Small packers still stack cartons on pallets by hand, at the end of lines too slow to pay for a fenced robot. They need a collaborative palletizing robot arm, delivered with its own stand and controls, that works beside people. The pallet stands with its long side against the station. Cartons must sometimes be tilted either way to slip in beside their neighbours, and buyers want to use the arm for other handling work later. The halls have single-phase mains, compressed air at 5 bar, dust and occasional splashes.

The maker builds light machines. Tooling for any one part may cost €30,000 at most, and the joints are put together by hand, one fitter to a bench.

| Need | Target or limit |
|---|---|
| Volume | 1,000 stations a year |
| Payload at the tool flange, gripper included | 10 kg |
| Working radius | 1,300 mm |
| Pallet; carton | 1,200 × 800 mm; 430 × 330 × 215 mm |
| Top of the load above the floor | 1.2 m |
| Pace | 6 cartons a minute |
| Repeatability | ±0.1 mm |
| Arm, lifted by two people | 45 kg |
| Whole station | 250 kg |
| Floor space of the stand | 1,650 × 1,300 mm |
| Arm's protection | IP54 |
| Supply | 230 V, 350 W mean |
| Carton held after air fails | 30 s |
| Tool flange | ISO 9409-1-50-4-M6 |
| Safety | ISO 10218-1, ISO/TS 15066 |
| Factory cost | €15,000 |

# The design

**What the far corner of the pallet asks**

The pallet's near edge is 400 mm from the base axis, so the middle of the farthest carton is about 1,106 mm out. Picking from above, with the flange over the carton's middle, the wrist must then stand 964 mm out in the arm's plane. For a carton top at 1.2 m it must also be 1,406 mm above the floor.

I put the shoulder at 938.5 mm. The links must then span 1,071 mm for the top layer and about 1,034 mm for the bottom one, so the top layer governs, though by little. An upper arm of 607 mm and a forearm of 568 mm give 1,175 mm. The last wrist offset of 125 mm makes up the 1,300 mm radius.

**Six axes, in offset planes**

A four-axis palletizer with a levelling linkage would be simpler, but it cannot tilt a carton. Three axes place the wrist and three turn the tool.

Shoulder, elbow and first wrist axis are parallel. The upper arm and forearm lie in planes 122 mm apart, so the forearm swings past the upper arm and the elbow bends 160° either way. The nearest carton of the bottom layer needs about 125°.

**One joint in three sizes**

Every joint has a frameless motor, a 100 to 1 strain wave reducer with a crossed roller bearing, a brake, a dual encoder and a drive board around a hollow middle. A planetary gearhead costs less, but 3 arcminutes of backlash moves the tool 1.1 mm at 1,300 mm. The output encoder's 19 bits resolve 0.016 mm there.

A single joint size would save tooling. However, a large joint's bought parts weigh about 6.1 kg against 1.3 kg for a small one. Three large wrists would add some 170 N m at the shoulder and take it past the gear's 433 N m peak. So base and shoulder are large, the elbow medium and the wrists small.

**Torque, axis by axis**

- **Shoulder:** stretched level, with the carton's middle 82 mm beyond the flange's axis, the payload asks 10 × 9.81 × 1.382 = 136 N m. The arm's own weight brings this to about 290 N m, an estimate to be tested. The gear gives 178 N m continuously and 433 N m at peak. The rotor needs 2.9 N m of its listed 4.3, before losses.
- **Elbow:** about 130 N m, estimated, against 87 continuous and 204 peak. The motor needs 1.3 of 2.4 N m.
- **Base:** it only accelerates. With about 35 kg m², 178 N m reaches 120°/s in 0.4 s.
- **First wrist:** with the flange down, the payload's lever is at most 125 + 82 mm, or 20 N m. The wrist's own weight adds a few more, within the 31 N m continuous rating and the motor's 0.5 × 100 = 50 N m.
- **Second wrist:** with the flange down, the carton's 82 mm offset asks 8 N m.
- **Last wrist:** with the flange down, it only accelerates the carton.

Tilting swings the carton's middle, 313 mm below the wrist axes, out sideways. Laid right over, it asks about 42 N m of the first wrist and 32 N m of the second. That is above their continuous rating and below the gear's 70 N m peak. On the first wrist it is close to the motor's 50 N m, which is before losses, so steep tilts at full payload must be tested, and capped by the controller if losses take the margin.

Shoulder and elbow also work above their continuous rating when stretched. Larger gears would make the arm heavier, so the controller limits each cycle's mean torque and motor heat. Whether six cartons a minute fit within that is open: the mean must be worked out, and larger gears fitted if it passes 178 or 87 N m.

The brakes hold 500, 250 and 80 N m at the three outputs.

**Castings, bar and a bonded forearm**

Foot, joint housings, upper arm and forearm elbow are A356 castings from gravity dies, treated to T6. The large and medium housings are hollow round the motor's sleeve and narrow again towards the cap, which calls for a sand core. Pressure dies suit neither such cores nor the tooling limit. The foot's bolt pockets taper 1.1° a side to leave the die.

At its waist the upper arm is about 113 mm across with a 4.5 mm wall. At 500 N m it sees roughly 12 MPa, so stiffness and casting set the wall.

The forearm is an 84 × 2.5 mm 6063 tube bonded to two turned 6061 sleeves, which needs no die. Output flanges and bearing plates are turned from 6061 bar, and motor shafts from C45. Caps are moulded in ABS, with ribs drafted 0.55°.

**Closing the seams**

Links join by a spigot in a collar with radial countersunk screws, M4 on the large seams, hidden under a silicone band. Threads lie 0.15 mm nearer the shoulder than the countersinks, so each screw pulls its seam shut. A dowel sets the angle.

Each moving seam has an X-ring that stands still in the housing and runs on the hard-anodised flange, so the casting does not wear. It is squeezed 2.62 to 2.4 mm.

**A stand that does not tip**

The shoulder's brake can put 500 N m into the stand. Feet at the edges of the 400 mm wide cabinet would resist only 235 × 9.81 × 0.2 = 461 N m. I weld a wider frame of 50 × 100 × 3 mm tube with feet 355 mm either side of the middle, which resists 818 N m. An 8 mm deck would bring the station to its 250 kg limit, so the deck is 6 mm thick and 16 kg lighter. At 500 N m a row of the column's bolts pulls 2,000 N, mostly at its two ends, 16 mm from where the deck rests on the cross rails. That bends a 50 mm strip of deck at each end by only 0.007 mm. With the arm upright, a sudden stop also pushes sideways at shoulder height, by about 500 × (290 / 9.81) / 35 = 422 N. That makes 896 N m in all; the floor anchors hold what is missing with about 100 N, and stop the stand walking.

Bolting the arm to the cabinet's 3 mm top would let it nod. A 140 × 140 × 6 mm column carries it from the deck instead; 500 N m bends it with under 4 MPa. A foam-filled 5 mm gap separates its head plate from the cabinet's top. Walls, doors and hatch are laser-cut DC01 sheet; walls and doors are also bent.

**Holding the carton, stopping the arm**

Four bought 60 mm cups hold 4 × 95 = 380 N against less than 98 N of carton. A vacuum store behind a check valve covers an air failure. At 6 l/min leakage a single 5 l reservoir would lose 0.02 bar a second, so after 30 s 0.25 of 0.85 bar would be left, or about 112 N. The trade asks double the carton's weight, 196 N. Two 5 l reservoirs joined by a tube leave 0.55 bar, or 246 N. The cabinet has room for one; the other hangs outside on its rear wall, above the deck.

Braking a moving arm could load the shoulder's gear above its peak. An emergency stop therefore ramps the motors down within 0.5 s, and cuts power and closes the brakes after 0.6 s. Stretched and sinking at 120°/s, the shoulder would need 290 + 35 × 2.09 / 0.5 = 436 N m, above the gear's 433, so the controller must cap its speed there. A buffer module carries the logic through the same ramp if the mains fail. A key-operated pendant releases one brake at a time, but only with the mains on; a battery for outages is still to be added. A loaded pallet blocks the doors, so to free someone pinned it hangs outside on the cabinet's left end, away from the conveyor. It is sealed against splashes, and its key stays in the switch.

Collisions are read from motor current. Torque sensors in six joints would work against the cost aim.

**Wires inside, air outside**

Two power wires, an earth and a bus cable run through each joint's tube, whose bore is 28, 18 or 13 mm; only the last joint's tube has one power wire fewer. An 8 mm vacuum tube would leave them little room to twist in the wrists, so it runs outside in a 42 mm conduit on four holders. The conduit and cabinet narrow the usable travel to palletizing, and the controller must keep to that. For other work the conduit comes off its clamps, and new limits must be worked out.

The first three boards pass their heat through an aluminium bridge into the casting. Controller, ejector, reservoirs, stop relay, fan and air filter are bought and sit in the cabinet, in its left door or on its rear wall.

**Assembly and service**

The stator is bonded into its housing. Gear and rotor go in from the front; rear bearing, plate and brake follow from behind. Then come seal, output flange with cable tube, encoder and board. No part of the drive behind the brake is bonded to the housing, so encoder and brake lift out and the flange draws out with its tube.

Joints are added from the foot outward while the harness is threaded. Each seam gets its band as it is closed. Caps, gripper and conduit come last. The doors need the loaded pallet taken away first; the top hatch does not.

**Check against the brief**

- Volume: the processes are chosen for 1,000 a year; output to be proved.
- Payload 10 kg: within gear peaks; continuous duty and steep tilts to be tested.
- Radius: met, 1,300 mm.
- Pallet, carton and 1.2 m load: reach met, 1,071 of 1,175 mm, or 1,109 mm with an 80 mm lift, and less with the gripper's 82 mm offset turned outward; the clearance of arm and conduit over the whole pallet is to be tested.
- Pace: to be tested. Two quarter turns of the base take about 2.3 s of the 10 s.
- Repeatability: to be tested.
- Arm mass: about 40 kg, to be weighed.
- Station mass: about 235 kg (deck 48, frame and column 67, sheet 50, arm 40, rest 31), to be weighed.
- Floor space: met, 1,461 × 1,143 mm of 1,650 × 1,300 mm, over stop button, anchor lugs and pallet guide.
- IP54: to be tested on the arm. The cabinet has only filters and sealing strip, with mains inside. A plain inlet would let splashes in at its contacts, so the mains cord is fixed and enters through a sealed gland; the cabinet is to be tested against splashes.
- Supply: 230 V met through a fixed cord and the controller's own switch and fuses. A loaded pallet blocks the way to that switch, so the cord's far end has a plug, which cuts the mains at the hall's socket; 350 W to be tested.
- Air failure: 10 l leave 246 N at 30 s, by the sum above, where 196 N are asked; to be tested.
- Tool flange: met, 63 mm pilot and four M6 on 50 mm.
- Safety standards: to be tested. At 120°/s the farthest carton moves at 2.3 m/s. The speed that contact with people allows must be worked out first; if it is too slow for the pace, a scanner must be added, for which there is only a gland so far.
- Cost: not costed. Three shared joint sizes, no torque sensors and gravity dies serve it; parts and labour must be priced against €15,000.
- Tooling and benches: not shown. Each die and mould needs a quote within €30,000, and each joint a trial build by one fitter.



design.py (build123d, millimetres) builds the pieces and their assembly, and ends with product, the parts list, where each made piece names the folder of its shop programs. Its other words: bodies: what moves as one, the first standing still; joins: how the copies of a body hold; joints: a tree, each at 0 in the pose drawn; couples: gears, screws, belts and cables; cables: drawn only; order: each copy with the way it comes from, and how far; show: about six seconds of the product at work; yearly: how many are made in a year; spec: the ratings, loads, sizes and flows of such a product; drives: what moves each axis; tools: tool points with their payload; unit: two parts of one bought reducer or screw; tolerances: datums, sizes and fits that matter, by piece. Part 1 of 5:

FILE: design.py
"""Six-axis collaborative palletizing arm, 10 kg by 1300 mm, on its cabinet."""

import math
from collections import defaultdict, namedtuple
from types import SimpleNamespace as Sizes

from build123d import *


# ---------------------------------------------------------------- axes and pose
SHOULDER_HEIGHT, UPPER_ARM, FOREARM, WRIST_3 = 176.5, 607, 568, 108
BASE_TURN, SHOULDER_LEAN, ELBOW_BEND, TOOL_TURN = -1, 19, 98, 18
RATIO = 100

# ---------------------------------------------------------------- joints
# A joint's z runs from its seam toward its cap
LARGE = Sizes(
    name="Large", d=152, belly=159, crown=140, axis=85, top=186, reach=103, seam=142, blend=(8, 13), wall=5, cap_wall=2.6,
    band=12, band_grip=1.2, spigot=136, seam_m=4, seam_screw=16, seam_n=16, seam_in=6.4, web=7, seal=162,
    gear=32, gear_d=142, gear_flange=11, gear_pcd=132, gear_m=5, gear_screw=20, gear_body=115, seat=25, gear_end=55,
    out_d=110, out_pcd=100, out_screw=16, out_turn=0, stub=45, gear_bore=36, rated=178, peak=433, speed=120,
    stator=115, stack=25, overhang=6.5, gap_d=87, rotor_bore=72, slots=24, poles=28, motor_nm=4.3, window_r=50, lead_r=50, lead_d=3,
    hub=53, journal=45, shaft_bore=35, bearing=58, wave_t=0.65, ledge=42, sleeve=103, sleeve_d=131, plate_pcd=123, plate_m=4,
    brake=80, brake_h=22, brake_pcd=70, brake_m=3, brake_nm=5, encoder=66, pillar=40, top_pillar=10,
    tube=32, tube_wall=2, tube_seat=30, tube_bearing=37, tube_bearing_no=6706, bridge=Sizes(wall=46, foot=56, screw=51),
    grams=dict(case=2170, output=1200, input=790, stator=549, windings=370, rotor=367, brake=480, disc=45, encoder=45, bearing=40, tube_bearing=8))
MEDIUM = Sizes(
    name="Medium", d=118, belly=124, crown=110, axis=66, top=158, reach=78, seam=118, blend=(6, 14), wall=4.5, cap_wall=2.4,
    band=9, band_grip=1, spigot=104, seam_m=3, seam_screw=12, seam_n=12, seam_in=4.5, web=5.5, seal=157,
    gear=25, gear_d=110, gear_flange=9, gear_pcd=102, gear_m=4, gear_screw=16, gear_body=90, seat=21, gear_end=45,
    out_d=85, out_pcd=77, out_screw=12, out_turn=0, stub=38, gear_bore=29, rated=87, peak=204, speed=180,
    stator=85, stack=23, overhang=5.5, gap_d=63, rotor_bore=51, slots=18, poles=20, motor_nm=2.4, window_r=35.5, lead_r=36, lead_d=2.4,
    hub=46, journal=35, shaft_bore=27, bearing=47, wave_t=0.5, ledge=36, sleeve=90, sleeve_d=100, plate_pcd=92, plate_m=3,
    brake=64, brake_h=16, brake_pcd=56, brake_m=3, brake_nm=2.5, encoder=56, pillar=30, top_pillar=10,
    tube=22, tube_wall=2, tube_seat=20, tube_bearing=27, tube_bearing_no=6704, bridge=Sizes(wall=42.5, foot=49.5, screw=46),
    grams=dict(case=1060, output=560, input=380, stator=300, windings=185, rotor=180, brake=230, disc=25, encoder=35, bearing=30, tube_bearing=5.5))
SMALL = Sizes(
    name="Small", d=86, belly=89, crown=82, axis=60, top=140, reach=65, seam=94, blend=(11, 9), wall=None, cap_wall=2.2,
    band=9, band_grip=0.75, spigot=74, seam_m=3, seam_screw=10, seam_n=8, seam_in=4.5, web=6.5, seal=152,
    gear=17, gear_d=80, gear_flange=7, gear_pcd=74, gear_m=3, gear_screw=12, gear_body=64, seat=20, gear_end=41,
    out_d=60, out_pcd=54, out_screw=12, out_turn=11.25, stub=25, gear_bore=19, rated=31, peak=70, speed=180,
    stator=60, stack=10, overhang=4.5, gap_d=44, rotor_bore=33, slots=18, poles=16, motor_nm=0.5, window_r=23.8, lead_r=25.4, lead_d=1.6,
    hub=35, journal=25, shaft_bore=18, bearing=37, wave_t=0.4, ledge=32, sleeve=72, sleeve_d=74, plate_pcd=67, plate_m=3,
    brake=48, brake_h=15, brake_pcd=42, brake_m=2.5, brake_nm=0.8, encoder=48, pillar=32, top_pillar=8,
    tube=16, tube_wall=1.5, tube_seat=15, tube_bearing=21, tube_bearing_no=6702, bridge=None,
    grams=dict(case=490, output=270, input=160, stator=70, windings=55, rotor=60, brake=120, disc=12, encoder=28, bearing=22, tube_bearing=3.5))
KEYPAD_ROOM = 20  # the last wrist is this much longer
LONG = Sizes(**{**vars(SMALL), "top": SMALL.top + KEYPAD_ROOM, "seam": SMALL.seam + KEYPAD_ROOM, "top_pillar": SMALL.top_pillar + KEYPAD_ROOM})
ROOT = Sizes(**{**vars(SMALL), "seam_n": 16})  # the forearm's seam at the elbow
ELBOW = Sizes(d=MEDIUM.d, belly=119, crown=100, axis=56, top=108, reach=80, blend=(3, 4), wall=4.5, edge=6, dish=76)

SEAM_SLOPE, RUNNING_GAP, BAND_T, GASKET_T, GASKET_GAP = 25, 0.6, 1.5, 2, 1.35
SPIGOT_PLAY, GLUE_PLAY, ROTOR_PLAY, PRESS_FIT, LIP, LEAD_IN = 0.04, 0.05, 0.03, 0.012, 2, 0.5
PIN, PIN_L, PIN_PROUD, PIN_IN, PIN_AT, NOTCH_IN, KEY_PROUD = 4, 10, 4, 3, 180, 3.5, 1.2  # the dowels that clock each seam and each stator
# A seam's threads lie SCREW_DRAW nearer the shoulder than its countersinks. Both are drilled from the seam's own face, each within a zone of SEAM_POSITION (a little more on the long upper arm),
#   so every head meets its cone on the same side, stays a little proud and wedges the seam shut
SCREW_DRAW, SEAM_POSITION, UPPER_ARM_POSITION, HEAD_PROUD = 0.15, 0.06, 0.08, 0.1
# An X-ring of the AS568 100 series stands still in the housing, in a rotary gland: 8 % squeezed, and 4 to 5 % longer than its track. The track is on the output flange,
#   hard anodised and polished. In front of it the flange's land leaves a narrow gap, which is packed with grease
SEAL_CORD, SEAL_GROOVE, SEAL_GLAND, SEAL_Z, SEAL_GAP, TRACK, TRACK_LEAD, TRACK_RA = 2.62, 3, 2.4, 4.5, 0.25, (2.5, 7), (0.4, 1), 0.4
GEAR_SCREWS, OUTPUT_SCREWS, STUB, HUB_SCREWS, HUB_SCREW_AT, WAVE_PRESS = 12, 16, 10, 4, 5.2, 0.3
PILOT, PLATE_T, BEARING_W, BALL, WAVE_H, SMALL_CHAMBER, ROOT_R = 2.5, 9, 7, 3.5, 2, 78, 2.5
# The encoder's heights, from the brake's back. Disc and ring (underside, set screw, top) slide on their seats, and are set by a gauge that stands on the brake.
#   The case is open below and goes over both; the bearing in its roof carries the end of the cable tube
ENCODER_H, ENCODER_RIM, ENCODER_SCREW_Z, ENCODER_GAP, DISC_Z, RING_Z = 13, 8, 5.5, 0.8, (-1, 1.4, 3.2), (3.9, 5.6, 7.3)
SET_SCREW, SET_SCREW_L, SET_SCREW_AT, SLIDE_PLAY, TUBE_BEARING_W, TUBE_BALL = 2, 4, 180, 0.01, 4, 1.6
# The heat bridge of a large drive board: half its length, its edge from the axis, its slab and foot, half the gap between its legs, where that cuts the slab, and its screws
BRIDGE = Sizes(half=34, edge=22, slab=4, foot=5, gap=16, notch=39, corner=8, screw=25)
PAD, PAD_AT, PAD_GAP = (50, 12, 1.5), 28.5, 1.25  # under the six switches
PLATE_ANGLES, PILLAR_ANGLES, BRAKE_ANGLES, ENCODER_ANGLES = (45, 135, 225, 315), (60, 180, 300), (30, 150, 270), (60, 240)
LEAD_WINDOW, REGISTER = (16, 6), 1.5  # the window passes the motor's plug; brake and encoder each stand in a register
BADGE_T, BADGE_RIM, DISH, WELL, BOSS, BOSS_FLOOR, KEYPAD_HOLE = 2, 3.5, 0.8, 6.5, 9.5, 2.6, 12
RIB_T, RIB_DRAFT, RIB_ROOT, CROWN_ROOT, PEG, PEG_PLAY, CAST_PLAY = 1.3, 0.55, 1.2, 0.8, 4, 0.15, 0.4  # the caps' ribs and inside corners
SPRUE_HOLE = 5  # a cap's sprue is drilled out under its badge
MARK_W, MARK_H, MARK_T = 0.11, 0.06, 0.4  # zero marks: width and height as shares of the joint's diameter

# Boards. All sockets stand on top, under the cap; link, tube, outlet, motor and lead are their radii. Notches in the rim pass the leads from below and the cap's ribs
BOARD_T, BOARD_NOTCH, BUS_CABLE = 1.6, 4, 2.4
BIG_BOARD = Sizes(name="Large drive board", d=104, hole=24, pillar_r=46, link=28, tube=28, outlet=37, motor=45, lead=37, power_y=-3, bus_y=8.5, wire=3.4,
                  link_notch=17, motor_notch=12, crest=20, ribs=(30, 90, 150, 210, 285, 330))
WRIST_BOARD = Sizes(name="Wrist drive board", d=74, hole=15, pillar_r=31, link=20, tube=23, outlet=None, motor=29.5, lead=23, power_y=-3, bus_y=8.5, wire=2,
                    link_notch=14, motor_notch=7, crest=19, ribs=(30, 85, 114, 252, 285, 330))
TUBE_PLUG_AT, MOTOR_PLUG_AT, MOTOR_NOTCH_AT, BRAKE_PLUG_AT, ENCODER_PLUG_AT = 120, 240, 270, 164, 316
BOARD_TURN, MOTOR_PLUG_PITCH, KEYPAD_PLUG = MOTOR_PLUG_AT - 270, 3.5, (10, 26)  # a board's own -y points at the motor's plug
LARGE.board = MEDIUM.board = BIG_BOARD
SMALL.board = LONG.board = WRIST_BOARD

for j in (LARGE, MEDIUM, SMALL, LONG):
    j.flange = j.band + 1
    j.stack_start = j.gear_end + STUB + 3
    j.stack_end = j.stack_start + j.stack
    j.pilot_d = j.stator - 3
    j.mouth = j.gear_d + 1
    j.track = j.mouth - SEAL_GLAND
    j.disc_d, j.ring_d = j.encoder - 16, j.encoder - 23.6
    j.brake_pilot, j.encoder_pilot = j.bearing - 7, j.disc_d + 4
    j.plate_top = j.sleeve + PLATE_T
    j.brake_top = j.plate_top + j.brake_h
    j.encoder_top = j.brake_top + ENCODER_H
    j.disc_seat, j.shaft_end, j.ring_seat = j.brake_top - 2, j.brake_top + 3, j.brake_top + 2.5
    j.board_z = j.plate_top + j.pillar
    j.boss_z = j.board_z + BOARD_T + j.top_pillar
    j.tube_length = j.encoder_top + j.web

# ---------------------------------------------------------------- foot, links, tool end
FOOT_D, FOOT_LIP, FOOT_PCD, FOOT_POCKET, FOOT_POCKET_ANGLE = 200, 14, 170, 7.6, 90
FOOT_DOWEL_R, FOOT_DOWEL, FOOT_DOWEL_DEPTH, FOOT_SLOT = 93, 6, 8.5, 8  # one dowel has a hole and the other a slot
FOOT_H = SHOULDER_HEIGHT - LARGE.axis
FOOT_FLARE = [(96, 15), (83, 44), (LARGE.d / 2, FOOT_H - LARGE.band)]
FOOT_ROOM = [(86, 0), (85.5, 12), (76, 42), (69.5, FOOT_H - LARGE.flange - 3)]
SOCKET_X, SOCKET_Z, SOCKET_HOLE, SOCKET_SCREWS, SOCKET_BOSS = -102, 31, 21, 30, 44
SOCKET_BLEND = [(0, 0), (10, 2.5), (20, 9), (30, 20)]  # how far the boss has spread, so far behind its face
UPPER_LENGTH = UPPER_ARM - LARGE.reach - MEDIUM.reach
UPPER_ROWS, UPPER_WAIST = [(LARGE.d / 2, 0), (55.4, 233), (MEDIUM.d / 2, UPPER_LENGTH)], 1600  # two cones (radius, along), and the radius that blends them
UPPER_WALL, SPIGOT_WALL = 4.5, 8
FORE_LENGTH = FOREARM - ELBOW.reach - SMALL.reach
FORE_D, FORE_WALL, FORE_SLEEVES, FORE_PLUG, SLEEVE_BORE = 84, 2.5, (125, 85), 25, 73
TOOL_FACE, TOOL_SEAM, TOOL_STEP, TOOL_ROOM, TOOL_FLOOR, TOOL_PCD = SMALL.axis - WRIST_3, -21, 6, 62, 12.5, 74
ISO_PILOT, ISO_RECESS, ISO_PCD, ISO_PIN = 63, 31.5, 50, 6  # ISO 9409-1-50-4-M6
TOOL_BOARD_D, TOOL_BOARD_R, TOOL_BOARD_ANGLES, TOOL_PLUGS = 58, 24.5, (90, 210, 330), ((15, -5), (15, 5))
TOOL_SOCKET_Z, TOOL_PILLAR, TOOL_SPIGOT = -30, 12, 66
TOOL_THREAD, TOOL_PITCH, TOOL_SPOT = 10, 0.75, 15  # the panel thread of an M8 socket to IEC 61076-2-104
TOOL_BOARD_Z = TOOL_FACE + TOOL_FLOOR + TOOL_PILLAR

# ---------------------------------------------------------------- gripper and hose pack
ADAPTER_H, ADAPTER_PCD, FRAME_PILOT, FRAME_PLAY, FRAME_PIN = 58, 44, 30, 0.2, (26, 20)
FRAME_T, FRAME_BAR, FRAME_SPAN, FRAME_X, FRAME_SLOT = 8, 26, 160, (-40, 180), 10.5
CUP_D, CUP_H, CUP_HEX, CUP_SPAN = 60, 18, 14, 120  # the cups are set along the slots, evenly about the carton's middle
MANIFOLD_AT, MANIFOLD = (54, 0), (22, 64, 20)
CARTON, CARTON_WALL, CARTON_X = (330, 430, 215), 4, 82
HOSE_D, HOSE_TAIL_D, HOSE_BALL, HOLDER_AF, HOLDER_W, SADDLE, STAND_OFF, HOSE_RISE = 42, 28, 62, 62, 30, 14, 12, 68
UPPER_CLAMPS, FORE_CLAMPS, UPPER_CLAMP_W, FORE_CLAMP_W = (32, 388), (88, 358), 24, 20

# ---------------------------------------------------------------- cabinet
TOP, CABINET_H, CABINET_L, CABINET_W, CORNER, WALL_T, WALL_R, LID_T = 750, 565, 1290, 400, 52, 2, 2, 3
DECK = TOP - CABINET_H
MITRE_EDGE, SHEET_EDGE, PLATE_EDGE, OPENING = 0.2, 0.3, 0.5, 100  # cut edges that a hand meets are broken; a cut-out counts as an opening from this girth on
WALL_SEAM = 110  # where front and rear wall are welded together
DOOR_W, DOOR_H, DOOR_X, DOOR_Z, DOOR_DEPTH, DOOR_GAP, SHEET_T = 500, 480, 312, 468, 24, 3, 1.5
PIVOT_IN, PIVOT_BACK, HINGE_BLOCK, DOOR_WASHER, DOOR_SWING = 14, 10, (40, 20, 16), 1.6, 110
DOOR_LOOP_Z = 300  # the pressure switches' leads hang down this far behind the shut door
DOOR_SEAL, DOOR_SEAL_PRESS = (476, 11, 2), 0.3  # a lip behind each side of the gap
LATCH_IN, LATCH_UP, LATCH_HOLE, LATCH_SCREWS = 53, 40, 16, (-25, -82)
WINDOW, WINDOW_AT, TRAY_DEPTH, SHELF_UP = (280, 324), (0, -1), 100, 66
VENT, VENT_AT, VENT_HOLE, VENT_SCREWS, FAN_AT = 150, (0, -5), 116, 105, (-360, 660)
AIR_UNIT_AT, AIR_UNIT_SCREWS, TRAY_HOLES = (36, 0), 70, ((125, -90), (60, 130))
BRACKET, BRACKET_FOOT, BRACKET_SLOTS, BRACKET_SCREW_AT, SWITCH_HOLE, SWITCH_X, SWITCH_UP = (150, 58), 25, 120, 16, 30, (-20, 20), 37
LAMP_Z, LAMP_SCREWS, BUTTON_Z, STOP_AT, STOP_SCREWS, MAINS_AT = 548, 150, 698, (70, 712), 48, (60, 330)
STOP_LEAD_AT, RELEASE_AT, NETWORK_AT, CONVEYOR_AT, SCANNER_AT = (STOP_AT[0], 625), (-90, 320), (-10, 330), (60, 215), (20, 215)
BUTTON_HOLE, FRONT_PLUG, TOP_PLUG = 22.5, (580, 210, 8), (-445, 0, 25)
ARM_GLAND, SIGNAL_GLAND = Sizes(m=20, hole=20.4, thread=11, flats=25, h=27, cable=12), Sizes(m=12, hole=12.2, thread=8, flats=15, h=21, cable=5)
WALL_GLAND = Sizes(**{**vars(ARM_GLAND), "cable": 8})  # for the mains cord, and for the tube between the reservoirs
HATCH, HATCH_AT, HATCH_R, HATCH_LAP, HATCH_PITCH = (400, 270), (410, 45), 20, 18, 150
PULL, PULL_X, PULL_HOLE, PULL_SCREWS = (60, 110), (-150, 100), (40, 86), (50, 98)
HOSE_OUTLET, HOSE_OUTLET_H, HOSE_OUTLET_SCREWS, CABLE_OUTLET, CABLE_RISE = (-30, 152), 56, 62, (-135, 100), 70  # behind the foot, a finger's room under the shoulder's sweep
DECK_T, DECK_W, RAIL, RAIL_WALL, FOOT_PLATE, LEVELLER_AT, PALLET_GUIDE = 6, 800, (50, 100), 3, (150, 90, 12), (675, 355), 300
CROSS_RAIL, CROSS_RAIL_X, ANCHOR_OUT, ANCHOR_HOLE = DECK_W - 2 * RAIL[0], 160, 65, 13.5  # two rails under the column; the anchors lie clear of the frame
COLUMN, COLUMN_WALL, COLUMN_FOOT, COLUMN_BOLTS, ARM_PLATE, ARM_PLATE_T, ARM_PLATE_UP = 140, 6, (300, 15), 250, 204, 19.8, 12
ARM_PLATE_R, ARM_PLATE_GAP, ARM_PLATE_SEAL = 16, 5, (7, 8)
MOUNT = TOP + ARM_PLATE_UP
CONTROLLER, CONTROLLER_AT, EJECTOR, EJECTOR_AT = (360, 160, 400), (365, HATCH_AT[1]), (120, 40, 70), (-380, 110)  # the controller's screws lie under the hatch
TANK, TANK_AT, TANK_AXIS, TANK_FEET, TANK_PORT_X = (140, 360), (-350, -5), 82, (130, 160), 60  # the vacuum's reservoir, with a valve on each of its outer ports
OUTER_TANK_AT, TANK_TUBE_AT = (360, 285), (360, 400)  # the second reservoir, outside on the rear wall, and the tube that joins the two
OUTER_TANK_STUDS = [(OUTER_TANK_AT[0] + x * TANK_FEET[0] / 2, OUTER_TANK_AT[1] + y * TANK_FEET[1] / 2) for x in (-1, 1) for y in (-1, 1)]
DIN_RAIL, DIN_RAIL_AT, DIN_STUDS = (150, 35, 7.5), (235, 402), 124  # top hat rail to EN 60715, on the rear wall
BUFFER, BUFFER_X, STOP_RELAY, STOP_RELAY_X = (64, 124, 102), -15, (22.5, 98, 115), 32
PENDANT, PENDANT_AT, PENDANT_HANK, PENDANT_TURNS = (50, 120, 36), (20, 540), 110, 6  # the brake release hangs outside on the left end, where no pallet blocks it
STUD_HOLE, EARTH_STUD, STRAP_STUD, STRAP_IN = 5, (-610, -50), (480, -150), 60
FRAME_STUD, FRAME_SCREW, TOP_STUD, HATCH_STUD = (-260, -60), (-120, -60), (330, -125), (40, -85)  # the ends of the column's and the hatch's earth straps
CLIP_X, CLIP_T, MAINS_CLIP, SIGNAL_CLIP, MAINS_Z, SIGNAL_Z = (-420, -160, 100), 1.4, 8, 18, 338, 500
FLOOR_SCREWS = [(x, y) for x in (-590, -190, 590) for y in (-130, 130)] + [(190, -130)]
CONTROLLER_SCREWS = [(CONTROLLER_AT[0] + x, CONTROLLER_AT[1] + y) for x in (-120, 120) for y in (-90, 90)]
EJECTOR_SCREWS = [(EJECTOR_AT[0] + x, EJECTOR_AT[1]) for x in (-70, 70)]
TANK_SCREWS = [(TANK_AT[0] + x * TANK_FEET[0] / 2, TANK_AT[1] + y * TANK_FEET[1] / 2) for x in (-1, 1) for y in (-1, 1)]
UNIT_SCREWS = CONTROLLER_SCREWS + EJECTOR_SCREWS + TANK_SCREWS
COLUMN_SCREWS = [(x * COLUMN_BOLTS / 2, y * COLUMN_BOLTS / 2) for x in (-1, 0, 1) for y in (-1, 0, 1) if x or y]
HATCH_SCREWS = [(x * w / 2, y * h / 2) for w, h in ((HATCH_PITCH, HATCH[1] - HATCH_LAP), (HATCH[0] - HATCH_LAP, HATCH_PITCH)) for x in (-1, 1) for y in (-1, 1)]

# ---------------------------------------------------------------- threads and holes
PITCH = {2: 0.4, 2.5: 0.45, 3: 0.5, 4: 0.7, 5: 0.8, 6: 1, 8: 1.25, 10: 1.5, 16: 2}
CLEAR = {2.5: 2.9, 3: 3.4, 4: 4.5, 5: 5.5, 6: 6.6, 8: 9, 10: 11}
HEAD = {2.5: 4.5, 3: 5.5, 4: 7, 5: 8.5, 6: 10, 8: 13, 10: 16}
KEY = {2.5: 2, 3: 2.5, 4: 3, 5: 4, 6: 5, 8: 6, 10: 8}
CLINCH = {3: Sizes(hole=4.2, d=6.3, h=1.5), 4: Sizes(hole=5.4, d=7.9, h=2)}
UP = (Align.CENTER, Align.CENTER, Align.MIN)
DOWN = (Align.CENTER, Align.CENTER, Align.MAX)
FLIP = Rot(180, 0, 0)
Drilling = namedtuple("Drilling", "at d depth tap tap_depth sink ream fine", defaults=(0, 0, 0, 0, 0))  # a row of a hole table; it runs down the z of "at"


def tapped(at, m, depth):
    return Drilling(at, round(m - PITCH[m], 2), depth + 2 * PITCH[m], m, depth)


def tapped_through(at, m, thickness, fine=0):
    pitch = fine or PITCH[m]
    return Drilling(at, round(m - pitch, 2), thickness + 4 * pitch, m, thickness + 2 * pitch, fine=fine)


def countersunk(at, m, depth):
    return Drilling(at, CLEAR[m], depth, sink=2.24 * m)


def reamed(at, d, depth):
    return Drilling(at, d - 0.2, depth, ream=d)


def every(count, start=0):
    return [start + k * 360 / count for k in range(count)]


def ring_of(r, z, angles):
    """Places on a circle, looking up."""
    return [Rot(0, 0, a) * Pos(r, 0, z) for a in angles]


def spokes(r, z, angles):
    """Places on a cylinder, looking outward."""
    return [at * Rot(0, 90, 0) for at in ring_of(r, z, angles)]


def drills(table):
    """What the rows of a hole table take away."""
    tools = []
    for h in table:
        r, over = h.d / 2, 0.01 if h.sink else 0.3
        if h.tap:
            side = [(h.tap / 2, over), (h.tap / 2, -h.tap_depth), (r, -h.tap_depth), (r, -h.depth)]
        elif h.sink:
            side = [(h.sink / 2, over), (h.sink / 2, 0), (r, r - h.sink / 2), (r, -h.depth)]
        elif h.ream:
            side = [(h.ream / 2, over), (h.ream / 2, 0.5 - h.depth), (r, 0.5 - h.depth), (r, -h.depth)]
        else:
            side = [(r, over), (r, -h.depth)]
        tools.append(Solid.revolve(section([(0, over), *side, (0, -h.depth - 0.6 * r)]), 360, Axis.Z).moved(h.at))
    return tools


def broken(profile):
    """A profile of (r, z) or (r, z, chamfer), with its chamfers cut."""
    points = []
    for k, p in enumerate(profile):
        if len(p) == 2:
            points.append(p)
            continue
        for q in (profile[k - 1], profile[(k + 1) % len(profile)]):
            share = p[2] / math.dist(p[:2], q[:2])
            points.append((p[0] + (q[0] - p[0]) * share, p[1] + (q[1] - p[1]) * share))
    return points


def section(profile):
    """The half section of a round piece, on the XZ plane."""
    return Face(Wire.make_polygon([(r, 0, z) for r, z in broken(profile)]))


def round_piece(profile, holes=()):
    with BuildPart() as piece:
        revolve(section(profile), Axis.Z)
        if holes:
            add(drills(holes), mode=Mode.SUBTRACT)
    return piece.part


def tube_profile(outer, inner, low, high):
    return [(inner / 2, low), (outer / 2, low), (outer / 2, high), (inner / 2, high)]


# ================================================================ skins
def skin_arc(j):
    """Centre (r, z) and radius of the arc that gives a barrel its belly."""
    arc = Edge.make_three_point_arc((j.d / 2, 0, 0), (j.belly / 2, 0, j.axis), (j.crown / 2, 0, j.top))
    return arc.arc_center.X, arc.arc_center.Z, arc.radius


def skin_r(j, z):
    r, height, radius = skin_arc(j)
    return r + math.sqrt(radius ** 2 - (z - height) ** 2)


def barrel(j, low, high, less=0, core=0):
    """The barrel between two heights; less: so far inside its skin; core: the diameter left open."""
    side = [(skin_r(j, z) - less, z) for z in (low, (low + high) / 2, high)]
    with BuildPart() as body:
        with BuildSketch(Plane.XZ.rotated((0, 0, 160))):
            with BuildLine():
                ThreePointArc(*side)
                Polyline(side[2], (core / 2, high), (core / 2, low), side[0])
            make_face()
        revolve(axis=Axis.Z)
    return body.part


def branch(j, size):
    """The branch, lofted through saddles from just under the barrel's skin to the groove of its band."""
    r, end, (below, above) = size.d / 2, j.reach - size.band, j.blend
    spread = math.asin(r / (j.belly / 2)) + math.radians(11)
    rails = []
    for a in every(32, 11):
        c, s = math.cos(math.radians(a)), math.sin(math.radians(a))
        z, turn = j.axis + (r + (above + below + (above - below) * s) / 2) * s, spread * c
        normal = Vector(math.cos(turn), math.sin(turn), skin_r(j, z - 0.5) - skin_r(j, z + 0.5))
        root, tip = Vector(skin_r(j, z) * normal.X, skin_r(j, z) * normal.Y, z), Vector(end, r * c, j.axis + r * s)
        rails.append((root - normal * 0.2, tip - Vector((tip - root).dot(normal) / normal.X, 0, 0), tip))
    loop = lambda points: Wire([Edge.make_spline(points, periodic=True, parameters=list(range(len(points) + 1)))])
    saddles = [loop([a * (1 - t) ** 2 + b * 2 * t * (1 - t) + c * t * t for a, b, c in rails]) for t in (0, 0.2, 0.4, 0.6, 0.8, 1)]
    heart = loop([Vector(-r / 2, tip.Y / 3, j.axis + (tip.Z - j.axis) / 3) for _, _, tip in rails])
    faces = [*Shell.make_loft(saddles).faces(), *Shell.make_loft([heart, saddles[0]], ruled=True).faces(), Face(heart), Face(saddles[-1])]
    return Solid(Shell(faces)).fix()


def branch_end(j):
    """The mouth of the branch, looking outward."""
    return Pos(j.reach, 0, j.axis) * Rot(0, 90, 0)


def seam_plane(j):
    return Plane(Pos(0, 0, j.seam) * Rot(0, -SEAM_SLOPE, 0))


def seam_screw_places(size, sink=0, draw=SCREW_DRAW):
    """Round a collar whose mouth lies on z = 0 and whose body lies below it."""
    return spokes(size.d / 2 - BAND_T - sink, draw - size.seam_in, every(size.seam_n, 180 / size.seam_n))


def seam_pin_place(size):
    """Where the dowel leaves the spigot."""
    return spokes((size.spigot - SPIGOT_PLAY) / 2, -PIN_IN, [PIN_AT])[0]


def notch_place(size):
    """On the band's seat at the collar's mouth; its x runs into the collar."""
    return spokes(size.d / 2 - BAND_T, 0, [PIN_AT])[0]


def collar_notch(size, at):
    """It takes the spigot's dowel, so that the seam closes in one position only."""
    half = (PIN + SPIGOT_PLAY) / 2
    with BuildPart() as notch:
        with BuildSketch(at * notch_place(size) * Pos(0, 0, 0.5)):
            SlotCenterToCenter(2 * NOTCH_IN, 2 * half)
            Polygon((LEAD_IN, -half), (LEAD_IN, half), (-LEAD_IN, half + 2 * LEAD_IN), (-LEAD_IN, -half - 2 * LEAD_IN), align=None)
        extrude(amount=(size.spigot - size.d) / 2)
    return notch.part


def collar_holes(size, at):
    return [countersunk(at * p, size.seam_m, (size.d - size.spigot) / 2) for p in seam_screw_places(size, draw=0)]


def spigot_holes(size, at, wall=None):
    places = [at * p for p in seam_screw_places(size, (size.d - size.spigot) / 2 - BAND_T)]
    grip = size.seam_screw - (size.d - size.spigot) / 2 + BAND_T + 1
    threads = [tapped_through(p, size.seam_m, wall) if wall else tapped(p, size.seam_m, grip) for p in places]
    return [*threads, reamed(at * seam_pin_place(size), PIN, wall + 2 if wall else PIN_L - PIN_PROUD + 0.5)]


def collar_bore(size):
    return [(0, 1), (size.spigot / 2 + LEAD_IN + 1, 1), (size.spigot / 2, -LEAD_IN), (size.spigot / 2, -size.flange - 2), (0, -size.flange - 2)]


def squircle(width, z):
    """The rounded square of the dishes."""
    points = [(math.copysign(abs(math.cos(t)) ** 0.7, math.cos(t)), math.copysign(abs(math.sin(t)) ** 0.7, math.sin(t))) for t in map(math.radians, every(24))]
    return Face(Wire([Edge.make_spline([(x * width / 2, y * width / 2, z) for x, y in points], periodic=True)]))


def dish(width, z):
    return Solid.make_loft([squircle(width - 8, z - DISH).outer_wire(), squircle(width + 4, z + DISH / 2).outer_wire()], ruled=True)


# ================================================================ housings
def tee(j, size, low, high, stock=0):
    """Barrel, branch and the seat of the branch's band."""
    with BuildPart() as body:
        add(barrel(j, low, high))
        add(branch(j, size))
        with Locations(branch_end(j) * Pos(0, 0, stock)):
            Cylinder(size.d / 2 - BAND_T + stock * 0.6, size.band + 1 + stock, align=DOWN)
    return body.part


def housing_bore(j):
    """The mouth and the seats of gear, stator and bearing plate, from outside inward."""
    steps = [(j.gear_body / 2, j.gear_end + 1), (j.stator / 2, j.gear_end + 3)] if j.stator < j.gear_body else []
    return [(j.mouth / 2 + LEAD_IN, RUNNING_GAP), (j.mouth / 2, LIP), (j.mouth / 2, j.seat), (j.gear_body / 2 + LEAD_IN, j.seat), (j.gear_body / 2, j.seat + LEAD_IN),
            *steps, (j.stator / 2, j.stack_end), (j.pilot_d / 2, j.stack_end), (j.pilot_d / 2, j.sleeve - LEAD_IN), (j.pilot_d / 2 + LEAD_IN, j.sleeve)]


def seal_groove(j):
    """Its lower and upper flank, and the diameter of its floor."""
    return SEAL_Z - SEAL_GROOVE / 2, SEAL_Z + SEAL_GROOVE / 2, j.track + 2 * SEAL_GLAND


def housing_room(j, stock=0):
    """What the core leaves round the stator's sleeve, behind it and in the branch. A tenth of the casting's stock lies on the wall, so that the seam cleans up to its edge."""
    with BuildPart() as room:
        with Locations(Pos(0.25 * j.d, 0, j.axis) * Rot(0, 90, 0)):
            Cylinder(j.spigot / 2 + 0.5, j.reach - j.flange - 1 - 0.25 * j.d, align=UP)
        if j.wall:
            add(barrel(j, j.ledge, j.top, j.wall + stock / 10))
        else:
            with Locations((0, 0, j.sleeve + stock)):
                Cylinder(SMALL_CHAMBER / 2 - stock, j.top - j.sleeve - stock, align=UP)
        add(barrel(j, 0, j.ledge + 0.5, 2), mode=Mode.SUBTRACT)
        with BuildSketch(Plane.XZ.rotated((0, 0, 160))):  # the sleeve, with a fillet at its root
            with BuildLine():
                r, floor = j.sleeve_d / 2, j.ledge + 0.5
                RadiusArc((r + ROOT_R, floor), (r, floor + ROOT_R), ROOT_R)
                Polyline((r, floor + ROOT_R), (r, j.sleeve + stock), (0, j.sleeve + stock), (0, 0), (r + ROOT_R, 0), (r + ROOT_R, floor))
            make_face()
        revolve(axis=Axis.Z, mode=Mode.SUBTRACT)
    return room.part


def stator_pin_place(j, r):
    """Through the sleeve, from the branch."""
    return spokes(r, j.stack_end - PIN, [0])[0]


def housing_holes(j):
    return [*(tapped(p * FLIP, j.gear_m, j.gear_screw - j.gear_flange + 1.5) for p in ring_of(j.gear_pcd / 2, j.seat, every(GEAR_SCREWS, 15))),
            *(tapped(p, j.plate_m, 8.5) for p in ring_of(j.plate_pcd / 2, j.sleeve, PLATE_ANGLES)), *collar_holes(j, branch_end(j)),
            reamed(stator_pin_place(j, j.sleeve_d / 2), PIN, (j.sleeve_d - j.stator) / 2 + 1.5)]


def housing(j):
    low, high, floor = seal_groove(j)
    with BuildPart() as body:
        add(tee(j, j, RUNNING_GAP, j.top))
        add(housing_room(j), mode=Mode.SUBTRACT)
        split(bisect_by=seam_plane(j), keep=Keep.BOTTOM)
        revolve(section([(0, RUNNING_GAP), *housing_bore(j), (0, j.sleeve)]), Axis.Z, mode=Mode.SUBTRACT)
        revolve(section(tube_profile(floor, j.track, low, high)), Axis.Z, mode=Mode.SUBTRACT)
        add(round_piece(collar_bore(j)).moved(branch_end(j)), mode=Mode.SUBTRACT)
        add(collar_notch(j, branch_end(j)), mode=Mode.SUBTRACT)
        add(drills(housing_holes(j)), mode=Mode.SUBTRACT)
    return body.part


def make_large_housing():
    return housing(LARGE)


def make_medium_housing():
    return housing(MEDIUM)


def make_small_housing():
    return housing(SMALL)


def make_long_housing():
    return housing(LONG)


def elbow_skin(stock=0):
    with BuildPart() as body:
        add(barrel(ELBOW, MEDIUM.band, ELBOW.top))
        fillet(body.edges().sort_by(Axis.Z)[-1], ELBOW.edge - 3)
        add(dish(ELBOW.dish, ELBOW.top), mode=Mode.SUBTRACT)
        add(branch(ELBOW, SMALL))
        with Locations(branch_end(ELBOW) * Pos(0, 0, stock)):
            Cylinder(SMALL.d / 2 - BAND_T + stock * 0.6, SMALL.band + 1 + stock, align=DOWN)
        with Locations((0, 0, -stock)):
            Cylinder(MEDIUM.d / 2 - BAND_T + stock * 0.6, MEDIUM.band + 1 + stock, align=UP)
    return body.part


def elbow_room():
    with BuildPart() as room:
        add(barrel(ELBOW, MEDIUM.flange + 1, ELBOW.top - ELBOW.wall - 1, ELBOW.wall + 0.5))
        fillet(room.edges().sort_by(Axis.Z)[-1], ELBOW.edge)
        fillet(room.edges().sort_by(Axis.Z)[0], 1.6)
        with Locations(Pos(0, 0, ELBOW.axis) * Rot(0, 90, 0)):
            Cylinder(SMALL.spigot / 2 + 0.5, ELBOW.reach - SMALL.flange - 1, align=UP)
    return room.part


def elbow_holes():
    return collar_holes(MEDIUM, FLIP) + collar_holes(ROOT, branch_end(ELBOW))


def make_forearm_elbow():
    with BuildPart() as body:
        add(elbow_skin())
        add(elbow_room(), mode=Mode.SUBTRACT)
        add(round_piece(collar_bore(MEDIUM)).moved(FLIP), mode=Mode.SUBTRACT)
        add(round_piece(collar_bore(SMALL)).moved(branch_end(ELBOW)), mode=Mode.SUBTRACT)
        add([collar_notch(MEDIUM, FLIP), collar_notch(ROOT, branch_end(ELBOW))], mode=Mode.SUBTRACT)
        add(drills(elbow_holes()), mode=Mode.SUBTRACT)
    return body.part


# ================================================================ caps, badges, gaskets, bands
def cap_outside(j):
    """The cap, solid, from below its seam: crown, the badge's recess and the wells of its screws."""
    with BuildPart() as body:
        add(barrel(j, j.axis, j.top))
        fillet(body.edges().sort_by(Axis.Z)[-1], 1.5)
        with Locations((0, 0, j.top - BADGE_T)):
            Cone(j.crown / 2 - BADGE_RIM + 0.1, j.crown / 2 - BADGE_RIM + 0.2, BADGE_T, align=UP, mode=Mode.SUBTRACT)
        with Locations((BADGE_RIM + 1 - j.crown / 2, 0, j.top - BADGE_T)):  # room for the badge's gate, and for a blade to lift it
            Cone(2, 2.1, BADGE_T, align=UP, mode=Mode.SUBTRACT)
        depth = j.top - j.boss_z - BOSS_FLOOR
        with Locations(*ring_of(j.board.pillar_r, j.boss_z + BOSS_FLOOR, PILLAR_ANGLES)):
            Cone(WELL / 2, WELL / 2 + 0.016 * depth, depth, align=UP, mode=Mode.SUBTRACT)
            Cone(CLEAR[3] / 2, CLEAR[3] / 2 + 0.1, BOSS_FLOOR, align=DOWN, mode=Mode.SUBTRACT)
    return body.part


def cap_holes(j):
    """In the small cap the sprue's hole is wide enough for the keypad's plug."""
    return [Drilling(Pos(0, 0, j.top), KEYPAD_HOLE if j.name == "Small" else SPRUE_HOLE, BADGE_T + j.cap_wall + 5)]


def peg_place(j, angle):
    """Just inside the housing's rim; its x points outward."""
    r = j.d / 2
    for _ in range(4):
        z = j.seam + r * math.cos(math.radians(angle)) * math.tan(math.radians(SEAM_SLOPE))
        r = skin_r(j, z) - j.wall - CAST_PLAY if j.wall else SMALL_CHAMBER / 2 - PEG_PLAY
    return Rot(0, 0, angle) * Pos(r, 0, z)


def rib_blade(j, at):
    """From a peg's tip to the crown, and out through the cap's wall."""
    with BuildPart() as blade:
        with BuildSketch(at * Pos(-PEG, 0, -PEG)):
            Rectangle(4 * PEG, RIB_T, align=(Align.MIN, Align.CENTER))
        extrude(amount=j.top - at.position.Z + PEG, taper=-RIB_DRAFT)
    return blade.part


def cap_peg(j, at):
    """A rib's end. It enters the housing, centres the cap and takes a push from the side."""
    with BuildPart() as peg:
        with BuildSketch(at * Rot(90, 0, 0)):
            Polygon((-2 * PEG, -PEG), (-1, -PEG), (-0.03, -PEG / 2), (0.03, 3), (-2 * PEG, 3), align=None)
        extrude(amount=RIB_T, both=True)
        add(rib_blade(j, at), mode=Mode.INTERSECT)
    return peg.part


def cap_pegs(j):
    return [cap_peg(j, peg_place(j, a)) for a in j.board.ribs]


def cap_inside(j):
    """The wrists' caps take the knocks, so the roots of their ribs and bosses are rounded too."""
    rounded = j.name == "Small"
    with BuildPart() as room:
        add(barrel(j, j.axis - 1, j.top - BADGE_T - j.cap_wall, j.cap_wall))
        if rounded:
            split(bisect_by=seam_plane(j), keep=Keep.TOP)
        else:
            fillet(room.edges().sort_by(Axis.Z)[-1], CROWN_ROOT)
        add([rib_blade(j, peg_place(j, a)) for a in j.board.ribs], mode=Mode.SUBTRACT)
        if rounded:
            fillet([e for e in room.edges(Select.NEW) if abs((e % 0.5).Z) > 0.9], RIB_ROOT)
        depth = j.top - j.boss_z
        with Locations(*ring_of(j.board.pillar_r, j.boss_z, PILLAR_ANGLES)):
            Cone(BOSS / 2, BOSS / 2 + 0.016 * depth, depth, align=UP, mode=Mode.SUBTRACT)
        if rounded:
            fillet(room.faces().sort_by(Axis.Z)[-1].edges(), j.cap_wall / 2)
    return room.part


def cap(j):
    with BuildPart() as shell:
        add(cap_outside(j))
        add(cap_inside(j), mode=Mode.SUBTRACT)
        split(bisect_by=seam_plane(j).offset(GASKET_GAP), keep=Keep.TOP)
        add(cap_pegs(j))
        add(drills(cap_holes(j)), mode=Mode.SUBTRACT)
    return shell.part


def make_large_cap():
    return cap(LARGE)


def make_medium_cap():
    return cap(MEDIUM)


def make_small_cap():
    return cap(SMALL)


def badge(j, hole=0):
    with BuildPart() as disc:
        Cone(j.crown / 2 - BADGE_RIM, j.crown / 2 - BADGE_RIM - 0.1, BADGE_T, align=UP)
        add(dish(0.74 * j.crown, BADGE_T), mode=Mode.SUBTRACT)
        if hole:
            Hole(hole / 2)
    return disc.part


def make_large_badge():
    return badge(LARGE)


def make_medium_badge():
    return badge(MEDIUM)


def make_small_badge():
    return badge(SMALL)


def make_keypad_badge():
    return badge(SMALL, KEYPAD_HOLE)


def gasket_outline(j, less, count=36):
    """The barrel's outline on the seam's plane, so far inside the skin."""
    points, slope = [], math.radians(SEAM_SLOPE)
    for a in map(math.radians, every(count)):
        r = j.d / 2
        for _ in range(4):
            r = skin_r(j, j.seam + r * math.cos(a) * math.tan(slope)) - less
        points.append((r * math.cos(a) / math.cos(slope), r * math.sin(a)))
    return points


GASKET_EDGES = (0.3, 3.8)


def gasket(j):
    with BuildPart() as ring:
        with BuildSketch():
            for less, mode in zip(GASKET_EDGES, (Mode.ADD, Mode.SUBTRACT)):
                with BuildLine():
                    Spline(*gasket_outline(j, less), periodic=True)
                make_face(mode=mode)
        extrude(amount=GASKET_T)
    return ring.part


def make_large_gasket():
    return gasket(LARGE)


def make_medium_gasket():
    return gasket(MEDIUM)


def make_small_gasket():
    return gasket(SMALL)


def band_profile(size):
    """As moulded: stretched into its groove it grips, and covers the seam's screws and notch."""
    return tube_profile(size.d, size.d - 2 * (BAND_T + size.band_grip), -size.band, 0)


def make_large_band():
    return round_piece(band_profile(LARGE))


def make_medium_band():
    return round_piece(band_profile(MEDIUM))


def make_small_band():
    return round_piece(band_profile(SMALL))


def make_zero_mark(size, near, far):
    """A self-adhesive scale beside a seam; near and far are the radii that it lies on. It stands on z = 0, about +x."""
    high, sweep = MARK_H * size.d, math.degrees(2 * MARK_W)
    with BuildPart() as mark:
        revolve(section([(near, 0), (near + MARK_T, 0), (far + MARK_T, high), (far, high)]).rotate(Axis.Z, -sweep / 2), Axis.Z, sweep)
        with Locations(*ring_of((near + far) / 2 + MARK_T, high / 2, [k * sweep / 6 for k in range(-2, 3)])):
            Box(0.3, 0.5, high / 2, rotation=(0, math.degrees(math.atan2(far - near, high)), 0), mode=Mode.SUBTRACT)
    return mark.part


RATING_PLATE, RATING_SWEEP = (22, 92), 40  # its lower and upper edge, and its angle


def make_rating_plate():
    heights = (RATING_PLATE[0], sum(RATING_PLATE) / 2, RATING_PLATE[1])
    back, front = ([(skin_r(LARGE, z) + t, z) for z in heights] for t in (0, MARK_T))
    with BuildPart() as label:
        with BuildSketch(Plane.XZ.rotated((0, 0, 180 - RATING_SWEEP / 2))):
            with BuildLine():
                ThreePointArc(*back)
                ThreePointArc(*front)
                Line(back[0], front[0])
                Line(back[2], front[2])
            make_face()
        revolve(axis=Axis.Z, revolution_arc=RATING_SWEEP)
    return label.part


# ================================================================ turned pieces of the joints
def output_flange_profile(j):
    land, spigot, well, bore = j.mouth / 2 - SEAL_GAP, (j.spigot - SPIGOT_PLAY) / 2, j.out_pcd / 2 + HEAD[j.gear_m] / 2 + 0.75, (j.tube_seat + GLUE_PLAY) / 2
    track, (low, top), (ease, lead) = j.track / 2, TRACK, TRACK_LEAD
    return [(bore, -j.web, LEAD_IN), (well, -j.web), (well, -j.flange), (spigot, -j.flange, LEAD_IN), (spigot, 0), (land, 0), (land, low, 0.2), (track, low), (track, top - lead), (track - ease, top),
            (j.gear_body / 2 + 1.5, top), (j.gear_body / 2 + 1.5, LIP), (j.out_d / 2, LIP, LEAD_IN), (j.out_d / 2, 0), (bore, 0, 0.3)]


def output_flange_holes(j):
    return [*(Drilling(p, CLEAR[j.gear_m], j.web + 1) for p in ring_of(j.out_pcd / 2, 0, every(OUTPUT_SCREWS, j.out_turn))), *spigot_holes(j, Pos())]


def output_flange(j):
    return round_piece(output_flange_profile(j), output_flange_holes(j))


def make_large_output_flange():
    return output_flange(LARGE)


def make_medium_output_flange():
    return output_flange(MEDIUM)


def make_small_output_flange():
    return output_flange(SMALL)


BRAKE_SEAT, BRAKE_FLATS, ENCODER_SEAT = 1, 2.6, 3  # under the journal's diameter


def motor_shaft_profile(j):
    front, rotor, seat, bearing = j.gear_end + 1, j.stack_start - 2, (j.rotor_bore - ROTOR_PLAY) / 2, j.sleeve - PILOT
    drum = rotor + min(j.stack + 4, 18)
    shoulder = [(j.hub / 2, rotor - 1.5), (seat + 1.5, rotor - 1.5), (seat + 1.5, rotor)] if j.hub < j.rotor_bore else [(j.hub / 2, rotor)]
    return [(j.stub / 2, front, 0.4), (j.hub / 2, front), *shoulder, (seat, rotor), (seat, drum, LEAD_IN), (j.journal / 2 + 1.8, drum), (j.journal / 2 + 1.8, bearing),
            ((j.journal + PRESS_FIT) / 2, bearing), ((j.journal + PRESS_FIT) / 2, bearing + BEARING_W + 1), ((j.journal - BRAKE_SEAT) / 2, bearing + BEARING_W + 2.5),
            ((j.journal - BRAKE_SEAT) / 2, j.disc_seat), ((j.journal - ENCODER_SEAT) / 2, j.disc_seat), ((j.journal - ENCODER_SEAT) / 2, j.shaft_end, 0.3),
            (j.shaft_bore / 2, j.shaft_end), (j.shaft_bore / 2, j.gear_end + STUB), (j.stub / 2, j.gear_end + STUB)]


def hub_screw_places(j, r):
    return spokes(r, j.gear_end + HUB_SCREW_AT, every(HUB_SCREWS, 45))


def motor_shaft_holes(j):
    return [countersunk(p, 3, (j.hub - j.stub) / 2 + 1) for p in hub_screw_places(j, j.hub / 2)]


def motor_shaft(j):
    with BuildPart() as shaft:
        revolve(section(motor_shaft_profile(j)), Axis.Z)
        with Locations(*ring_of((j.journal - BRAKE_FLATS) / 2, j.plate_top, (0, 180))):  # flats that drive the brake's disc
            Box(5, j.journal, j.brake_h + 2, align=(Align.MIN, Align.CENTER, Align.MIN), mode=Mode.SUBTRACT)
        add(drills(motor_shaft_holes(j)), mode=Mode.SUBTRACT)
    return shaft.part


def make_large_motor_shaft():
    return motor_shaft(LARGE)


def make_medium_motor_shaft():
    return motor_shaft(MEDIUM)


def make_small_motor_shaft():
    return motor_shaft(SMALL)


def bearing_plate_profile(j):
    low, pilot, floor = j.sleeve - PILOT, (j.pilot_d - SPIGOT_PLAY) / 2, j.sleeve - PILOT + BEARING_W + WAVE_H
    return [(j.bearing / 2, low, LEAD_IN), (pilot, low, LEAD_IN), (pilot, j.sleeve), (j.sleeve_d / 2, j.sleeve), (j.sleeve_d / 2, j.plate_top, LEAD_IN),
            (j.brake_pilot / 2, j.plate_top), (j.brake_pilot / 2, floor), (j.bearing / 2, floor)]


def lead_window(j):
    """Its x runs along the circle."""
    return Rot(0, 0, MOTOR_PLUG_AT) * Pos(j.window_r, 0, j.plate_top) * Rot(0, 0, 90)


def bridge_place(j):
    """On the bearing plate, turned like the board."""
    return Pos(0, 0, j.plate_top) * Rot(0, 0, BOARD_TURN)


def bridge_screws(j):
    return [Pos(side * BRIDGE.screw, -math.sqrt(j.bridge.screw ** 2 - BRIDGE.screw ** 2)) for side in (-1, 1)] if j.bridge else []


def bearing_plate_holes(j):
    return [*(Drilling(p, CLEAR[j.plate_m], PLATE_T + 1) for p in ring_of(j.plate_pcd / 2, j.plate_top, PLATE_ANGLES)),
            *(tapped(p, j.brake_m, 6.5) for p in ring_of(j.brake_pcd / 2, j.plate_top, BRAKE_ANGLES)),
            *(tapped(p, 3, 6.5) for p in ring_of(j.board.pillar_r, j.plate_top, PILLAR_ANGLES)), *(tapped(bridge_place(j) * p, 3, 6.5) for p in bridge_screws(j))]


def bearing_plate(j):
    with BuildPart() as disc:
        revolve(section(bearing_plate_profile(j)), Axis.Z)
        with BuildSketch(lead_window(j)):
            SlotOverall(*LEAD_WINDOW)
        extrude(amount=-PLATE_T - PILOT, mode=Mode.SUBTRACT)
        add(drills(bearing_plate_holes(j)), mode=Mode.SUBTRACT)
    return disc.part


def make_large_bearing_plate():
    return bearing_plate(LARGE)


def make_medium_bearing_plate():
    return bearing_plate(MEDIUM)


def make_small_bearing_plate():
    return bearing_plate(SMALL)


def bridge_holes(j):
    return [Drilling(Pos(0, 0, BRIDGE.foot) * p, CLEAR[3], BRIDGE.foot + 1) for p in bridge_screws(j)]


def heat_bridge(j):
    """It leads the heat of the board's switches round the brake into the bearing plate, and so into the casting. The motor's leads rise between its legs."""
    height = j.pillar - PAD_GAP
    with BuildPart() as bridge:
        for r, top in ((j.bridge.foot, BRIDGE.foot), (j.bridge.wall, height)):
            with BuildSketch():
                Circle(r)
                with Locations((0, -BRIDGE.edge)):
                    Rectangle(2 * BRIDGE.half, r, align=(Align.CENTER, Align.MAX), mode=Mode.INTERSECT)
                with Locations((0, -BRIDGE.notch)):  # room for the pins of the motor's socket
                    RectangleRounded(2 * BRIDGE.gap, r, BRIDGE.corner, align=(Align.CENTER, Align.MAX), mode=Mode.SUBTRACT)
            extrude(amount=top)
        with BuildSketch():
            Circle(j.brake / 2 + 1)
            Rectangle(2 * BRIDGE.gap, 2 * j.bridge.foot)
        extrude(amount=height - BRIDGE.slab, mode=Mode.SUBTRACT)
        add(drills(bridge_holes(j)), mode=Mode.SUBTRACT)
    return bridge.part


def make_large_heat_bridge():
    return heat_bridge(LARGE)


def make_medium_heat_bridge():
    return heat_bridge(MEDIUM)


def cable_tube_profile(j):
    """The short seat is bonded into the output flange. The long one carries the encoder's output ring, and slides in the bearing behind it."""
    inner, near, far, step, end = j.tube / 2 - j.tube_wall, j.tube_seat / 2, (j.tube_seat - SLIDE_PLAY) / 2, j.web + j.ring_seat, j.tube_length
    return [(inner, 0), (near, 0, 0.3), (near, j.web), (j.tube / 2, j.web), (j.tube / 2, step), (far, step), (far, end, 0.3), (inner, end)]


def cable_tube(j):
    return round_piece(cable_tube_profile(j))


def make_large_cable_tube():
    return cable_tube(LARGE)


def make_medium_cable_tube():
    return cable_tube(MEDIUM)


def make_small_cable_tube():
    return cable_tube(SMALL)


def board_outline(d, hole, notches):
    """Notches are (angle, width)."""
    with BuildSketch() as outline:
        Circle(d / 2)
        if hole:
            Circle(hole / 2, mode=Mode.SUBTRACT)
        for angle, width in notches:
            with Locations(*ring_of(d / 2, 0, [angle])):
                RectangleRounded(2 * BOARD_NOTCH, width, 1, mode=Mode.SUBTRACT)
    return outline.sketch

def drive_board_outline(board):
    narrow = [(a, BOARD_NOTCH) for a in (BRAKE_PLUG_AT, ENCODER_PLUG_AT, *board.ribs)]
    return board_outline(board.d, board.hole, [(a - BOARD_TURN, width) for a, width in ((0, board.link_notch), (MOTOR_NOTCH_AT, board.motor_notch), *narrow)])


def tool_board_outline():
    return board_outline(TOOL_BOARD_D, 0, [(0, 6)])


def bare_board(outline, screw_r, angles):
    with BuildPart() as board:
        extrude(outline, amount=BOARD_T)
        with Locations(*ring_of(screw_r, 0, angles)):
            Hole(1.6)
    return board.part


def make_large_drive_board():
    return bare_board(drive_board_outline(BIG_BOARD), BIG_BOARD.pillar_r, [a - BOARD_TURN for a in PILLAR_ANGLES])


def make_wrist_drive_board():
    return bare_board(drive_board_outline(WRIST_BOARD), WRIST_BOARD.pillar_r, [a - BOARD_TURN for a in PILLAR_ANGLES])


def make_tool_board():
    return bare_board(tool_board_outline(), TOOL_BOARD_R, TOOL_BOARD_ANGLES)


# ================================================================ bought units of the joints
def make_reducer_case(j):
    inner, cam, top = j.stub / 2 + 0.45, j.gear_body * 0.36, j.seat - j.gear_flange
    profile = [(j.out_d / 2 + 0.45, LIP + 1), (j.gear_body / 2, LIP + 1, 0.8), (j.gear_body / 2, top), (j.gear_d / 2, top), (j.gear_d / 2, j.seat), (j.gear_body / 2, j.seat),
               (j.gear_body / 2, j.gear_end, 0.8), (inner, j.gear_end), (inner, j.gear_end - 5), (cam, j.gear_end - 5), (cam, j.seat + 4), (inner, j.seat + 4),
               (inner, j.seat - 2), (j.out_d / 2 + 0.45, j.seat - 2)]
    with BuildPart() as case:
        revolve(section(profile), Axis.Z)
        with Locations(*ring_of(j.gear_pcd / 2, top, every(GEAR_SCREWS, 15))):
            Cylinder(CLEAR[j.gear_m] / 2, j.gear_flange, align=UP, mode=Mode.SUBTRACT)
    return case.part


def output_threads(j):
    return [(p * FLIP, j.gear_m, j.out_screw - j.web + 1.5) for p in ring_of(j.out_pcd / 2, 0, every(OUTPUT_SCREWS, j.out_turn))]


def with_threads(part, threads):
    """A bought unit with its tapped holes, each (place, diameter, depth)."""
    with BuildPart() as unit:
        add(part)
        for at, m, depth in threads:
            with Locations(at):
                Cylinder(m / 2, depth, align=DOWN, mode=Mode.SUBTRACT)
    return unit.part


def make_reducer_output(j):
    inner = j.stub / 2 + 0.45
    return with_threads(round_piece([(inner, 0), (j.out_d / 2, 0, 0.5), (j.out_d / 2, j.seat - 2.3), (inner, j.seat - 2.3)]), output_threads(j))


def input_threads(j):
    return [(p, 3, (j.stub - j.gear_bore) / 2 + 0.3) for p in hub_screw_places(j, j.stub / 2)]


def make_wave_generator(j):
    cam, end = j.gear_body * 0.36 - 0.45, j.gear_end + STUB
    profile = [(j.gear_bore / 2, 1), (j.stub / 2, 1), (j.stub / 2, j.seat + 4.3), (cam, j.seat + 4.3), (cam, j.gear_end - 5.3), (j.stub / 2, j.gear_end - 5.3), (j.stub / 2, end, 0.5), (j.gear_bore / 2, end)]
    return with_threads(round_piece(profile), input_threads(j))


def make_stator(j):
    with BuildPart() as stack:
        outer = (j.stator - GLUE_PLAY) / 2
        revolve(section([(j.gap_d / 2, j.stack_start), (outer, j.stack_start, 0.4), (outer, j.stack_end, 0.4), (j.gap_d / 2, j.stack_end)]), Axis.Z)
        with Locations(*ring_of(j.gap_d / 2, j.stack_start, every(j.slots))):
            Box(2.4, 1.2, j.stack, align=UP, mode=Mode.SUBTRACT)
        with Locations((j.stator / 2, 0, j.stack_start)):  # its keyway
            Box(2 * KEY_PROUD + 1, PIN + 0.2, j.stack, align=UP, mode=Mode.SUBTRACT)
    return stack.part


def make_windings(j):
    outer, inner, edge = j.stator / 2 - 2.5, j.gap_d / 2 + 1.3, j.overhang * 0.25
    with BuildPart() as coils:
        for z, way in ((j.stack_start, -1), (j.stack_end, 1)):
            tip = z + way * j.overhang
            revolve(section([(inner, z), (outer, z), (outer, tip, edge), (inner, tip, edge)]), Axis.Z)
            with Locations(*ring_of((outer + inner) / 2, tip, every(j.slots, MOTOR_PLUG_AT + 180 / j.slots))):
                Box(outer - inner + 2, 1, j.overhang * 1.5, mode=Mode.SUBTRACT)
    return coils.part


def make_rotor(j):
    outer = j.gap_d / 2 - 0.5
    with BuildPart() as rotor:
        revolve(section([(j.rotor_bore / 2, j.stack_start - 2, 0.4), (outer, j.stack_start - 2), (outer, j.stack_end + 2), (j.rotor_bore / 2, j.stack_end + 2, 0.4)]), Axis.Z)
        with Locations(*ring_of(outer, j.stack_start - 2, every(j.poles))):
            Box(outer - j.rotor_bore / 2, 0.5, j.stack + 4, align=UP, mode=Mode.SUBTRACT)
    return rotor.part


def shaft_bearing(j):
    """Bore, outside, width and ball."""
    return j.journal, j.bearing, BEARING_W, BALL


def tube_bearing(j):
    return j.tube_seat, j.tube_bearing, TUBE_BEARING_W, TUBE_BALL


def make_bearing_inner_ring(bore, outside, width, ball):
    """With its balls."""
    race, edge = bore / 2 + 0.6 * ball, 0.08 * ball
    with BuildPart() as ring:
        revolve(section([(bore / 2, 0, edge), (race, 0), (race, width), (bore / 2, width, edge)]), Axis.Z)
        with Locations(*ring_of((bore + outside) / 4, width / 2, every(bore // 10 * 4 + 6))):
            Sphere(ball / 2)
    return ring.part


def make_bearing_outer_ring(bore, outside, width, ball):
    """With its seals."""
    lip, race, edge, seal = bore / 2 + 0.6 * ball + 0.2, outside / 2 - 0.6 * ball, 0.08 * ball, width / 7
    with BuildPart() as ring:
        revolve(section([(lip, 0.2), (race, 0.2), (race, 0), (outside / 2, 0, edge), (outside / 2, width, edge), (race, width), (race, width - 0.2),
                         (lip, width - 0.2), (lip, width - seal), (race, width - seal), (race, seal), (lip, seal)]), Axis.Z)
        with Locations((0, 0, width / 2)):
            Torus((bore + outside) / 4, ball / 2 + 0.03, mode=Mode.SUBTRACT)
    return ring.part


def make_wave_washer(j):
    wave = (WAVE_H + WAVE_PRESS - j.wave_t) / 2
    rim = lambda r: Edge.make_spline([(r * math.cos(a), r * math.sin(a), wave + wave * math.cos(3 * a)) for a in map(math.radians, every(36))], periodic=True)
    with BuildPart() as washer:
        extrude(Face.make_surface_from_curves(rim(j.bearing / 2 - 3), rim(j.bearing / 2 - 0.2)), amount=j.wave_t, dir=(0, 0, 1))
    return washer.part


def encoder_threads(j):
    return [(p, 2.5, 5.5) for p in ring_of(j.encoder / 2 - 3.5, j.brake_top, ENCODER_ANGLES)]


def brake_screw(j):
    """The length of the brake's screws, and the height of their seat."""
    length = 20 if j.brake_h > 20 else 16
    return length, j.plate_top + length - 5


def make_brake(j):
    inner, room, low = j.journal / 2 + 0.5, j.brake_pcd / 2 - 2.5, j.plate_top
    pilot, register, top = (j.brake_pilot - SPIGOT_PLAY) / 2, j.encoder_pilot / 2, j.brake_top
    with BuildPart() as brake:
        revolve(section([(inner, low - REGISTER), (pilot, low - REGISTER, 0.4), (pilot, low), (j.brake / 2, low), (j.brake / 2, top, 0.4), (register, top), (register, top - REGISTER - 0.5),
                         (inner, top - REGISTER - 0.5), (inner, low + 6.2), (room, low + 6.2), (room, low + 2), (inner, low + 2)]), Axis.Z)
        with Locations(*ring_of(j.brake_pcd / 2, j.brake_top, BRAKE_ANGLES)):
            CounterBoreHole(CLEAR[j.brake_m] / 2, HEAD[j.brake_m] / 2 + 0.2, j.brake_top - brake_screw(j)[1])
    return with_threads(brake.part, encoder_threads(j))
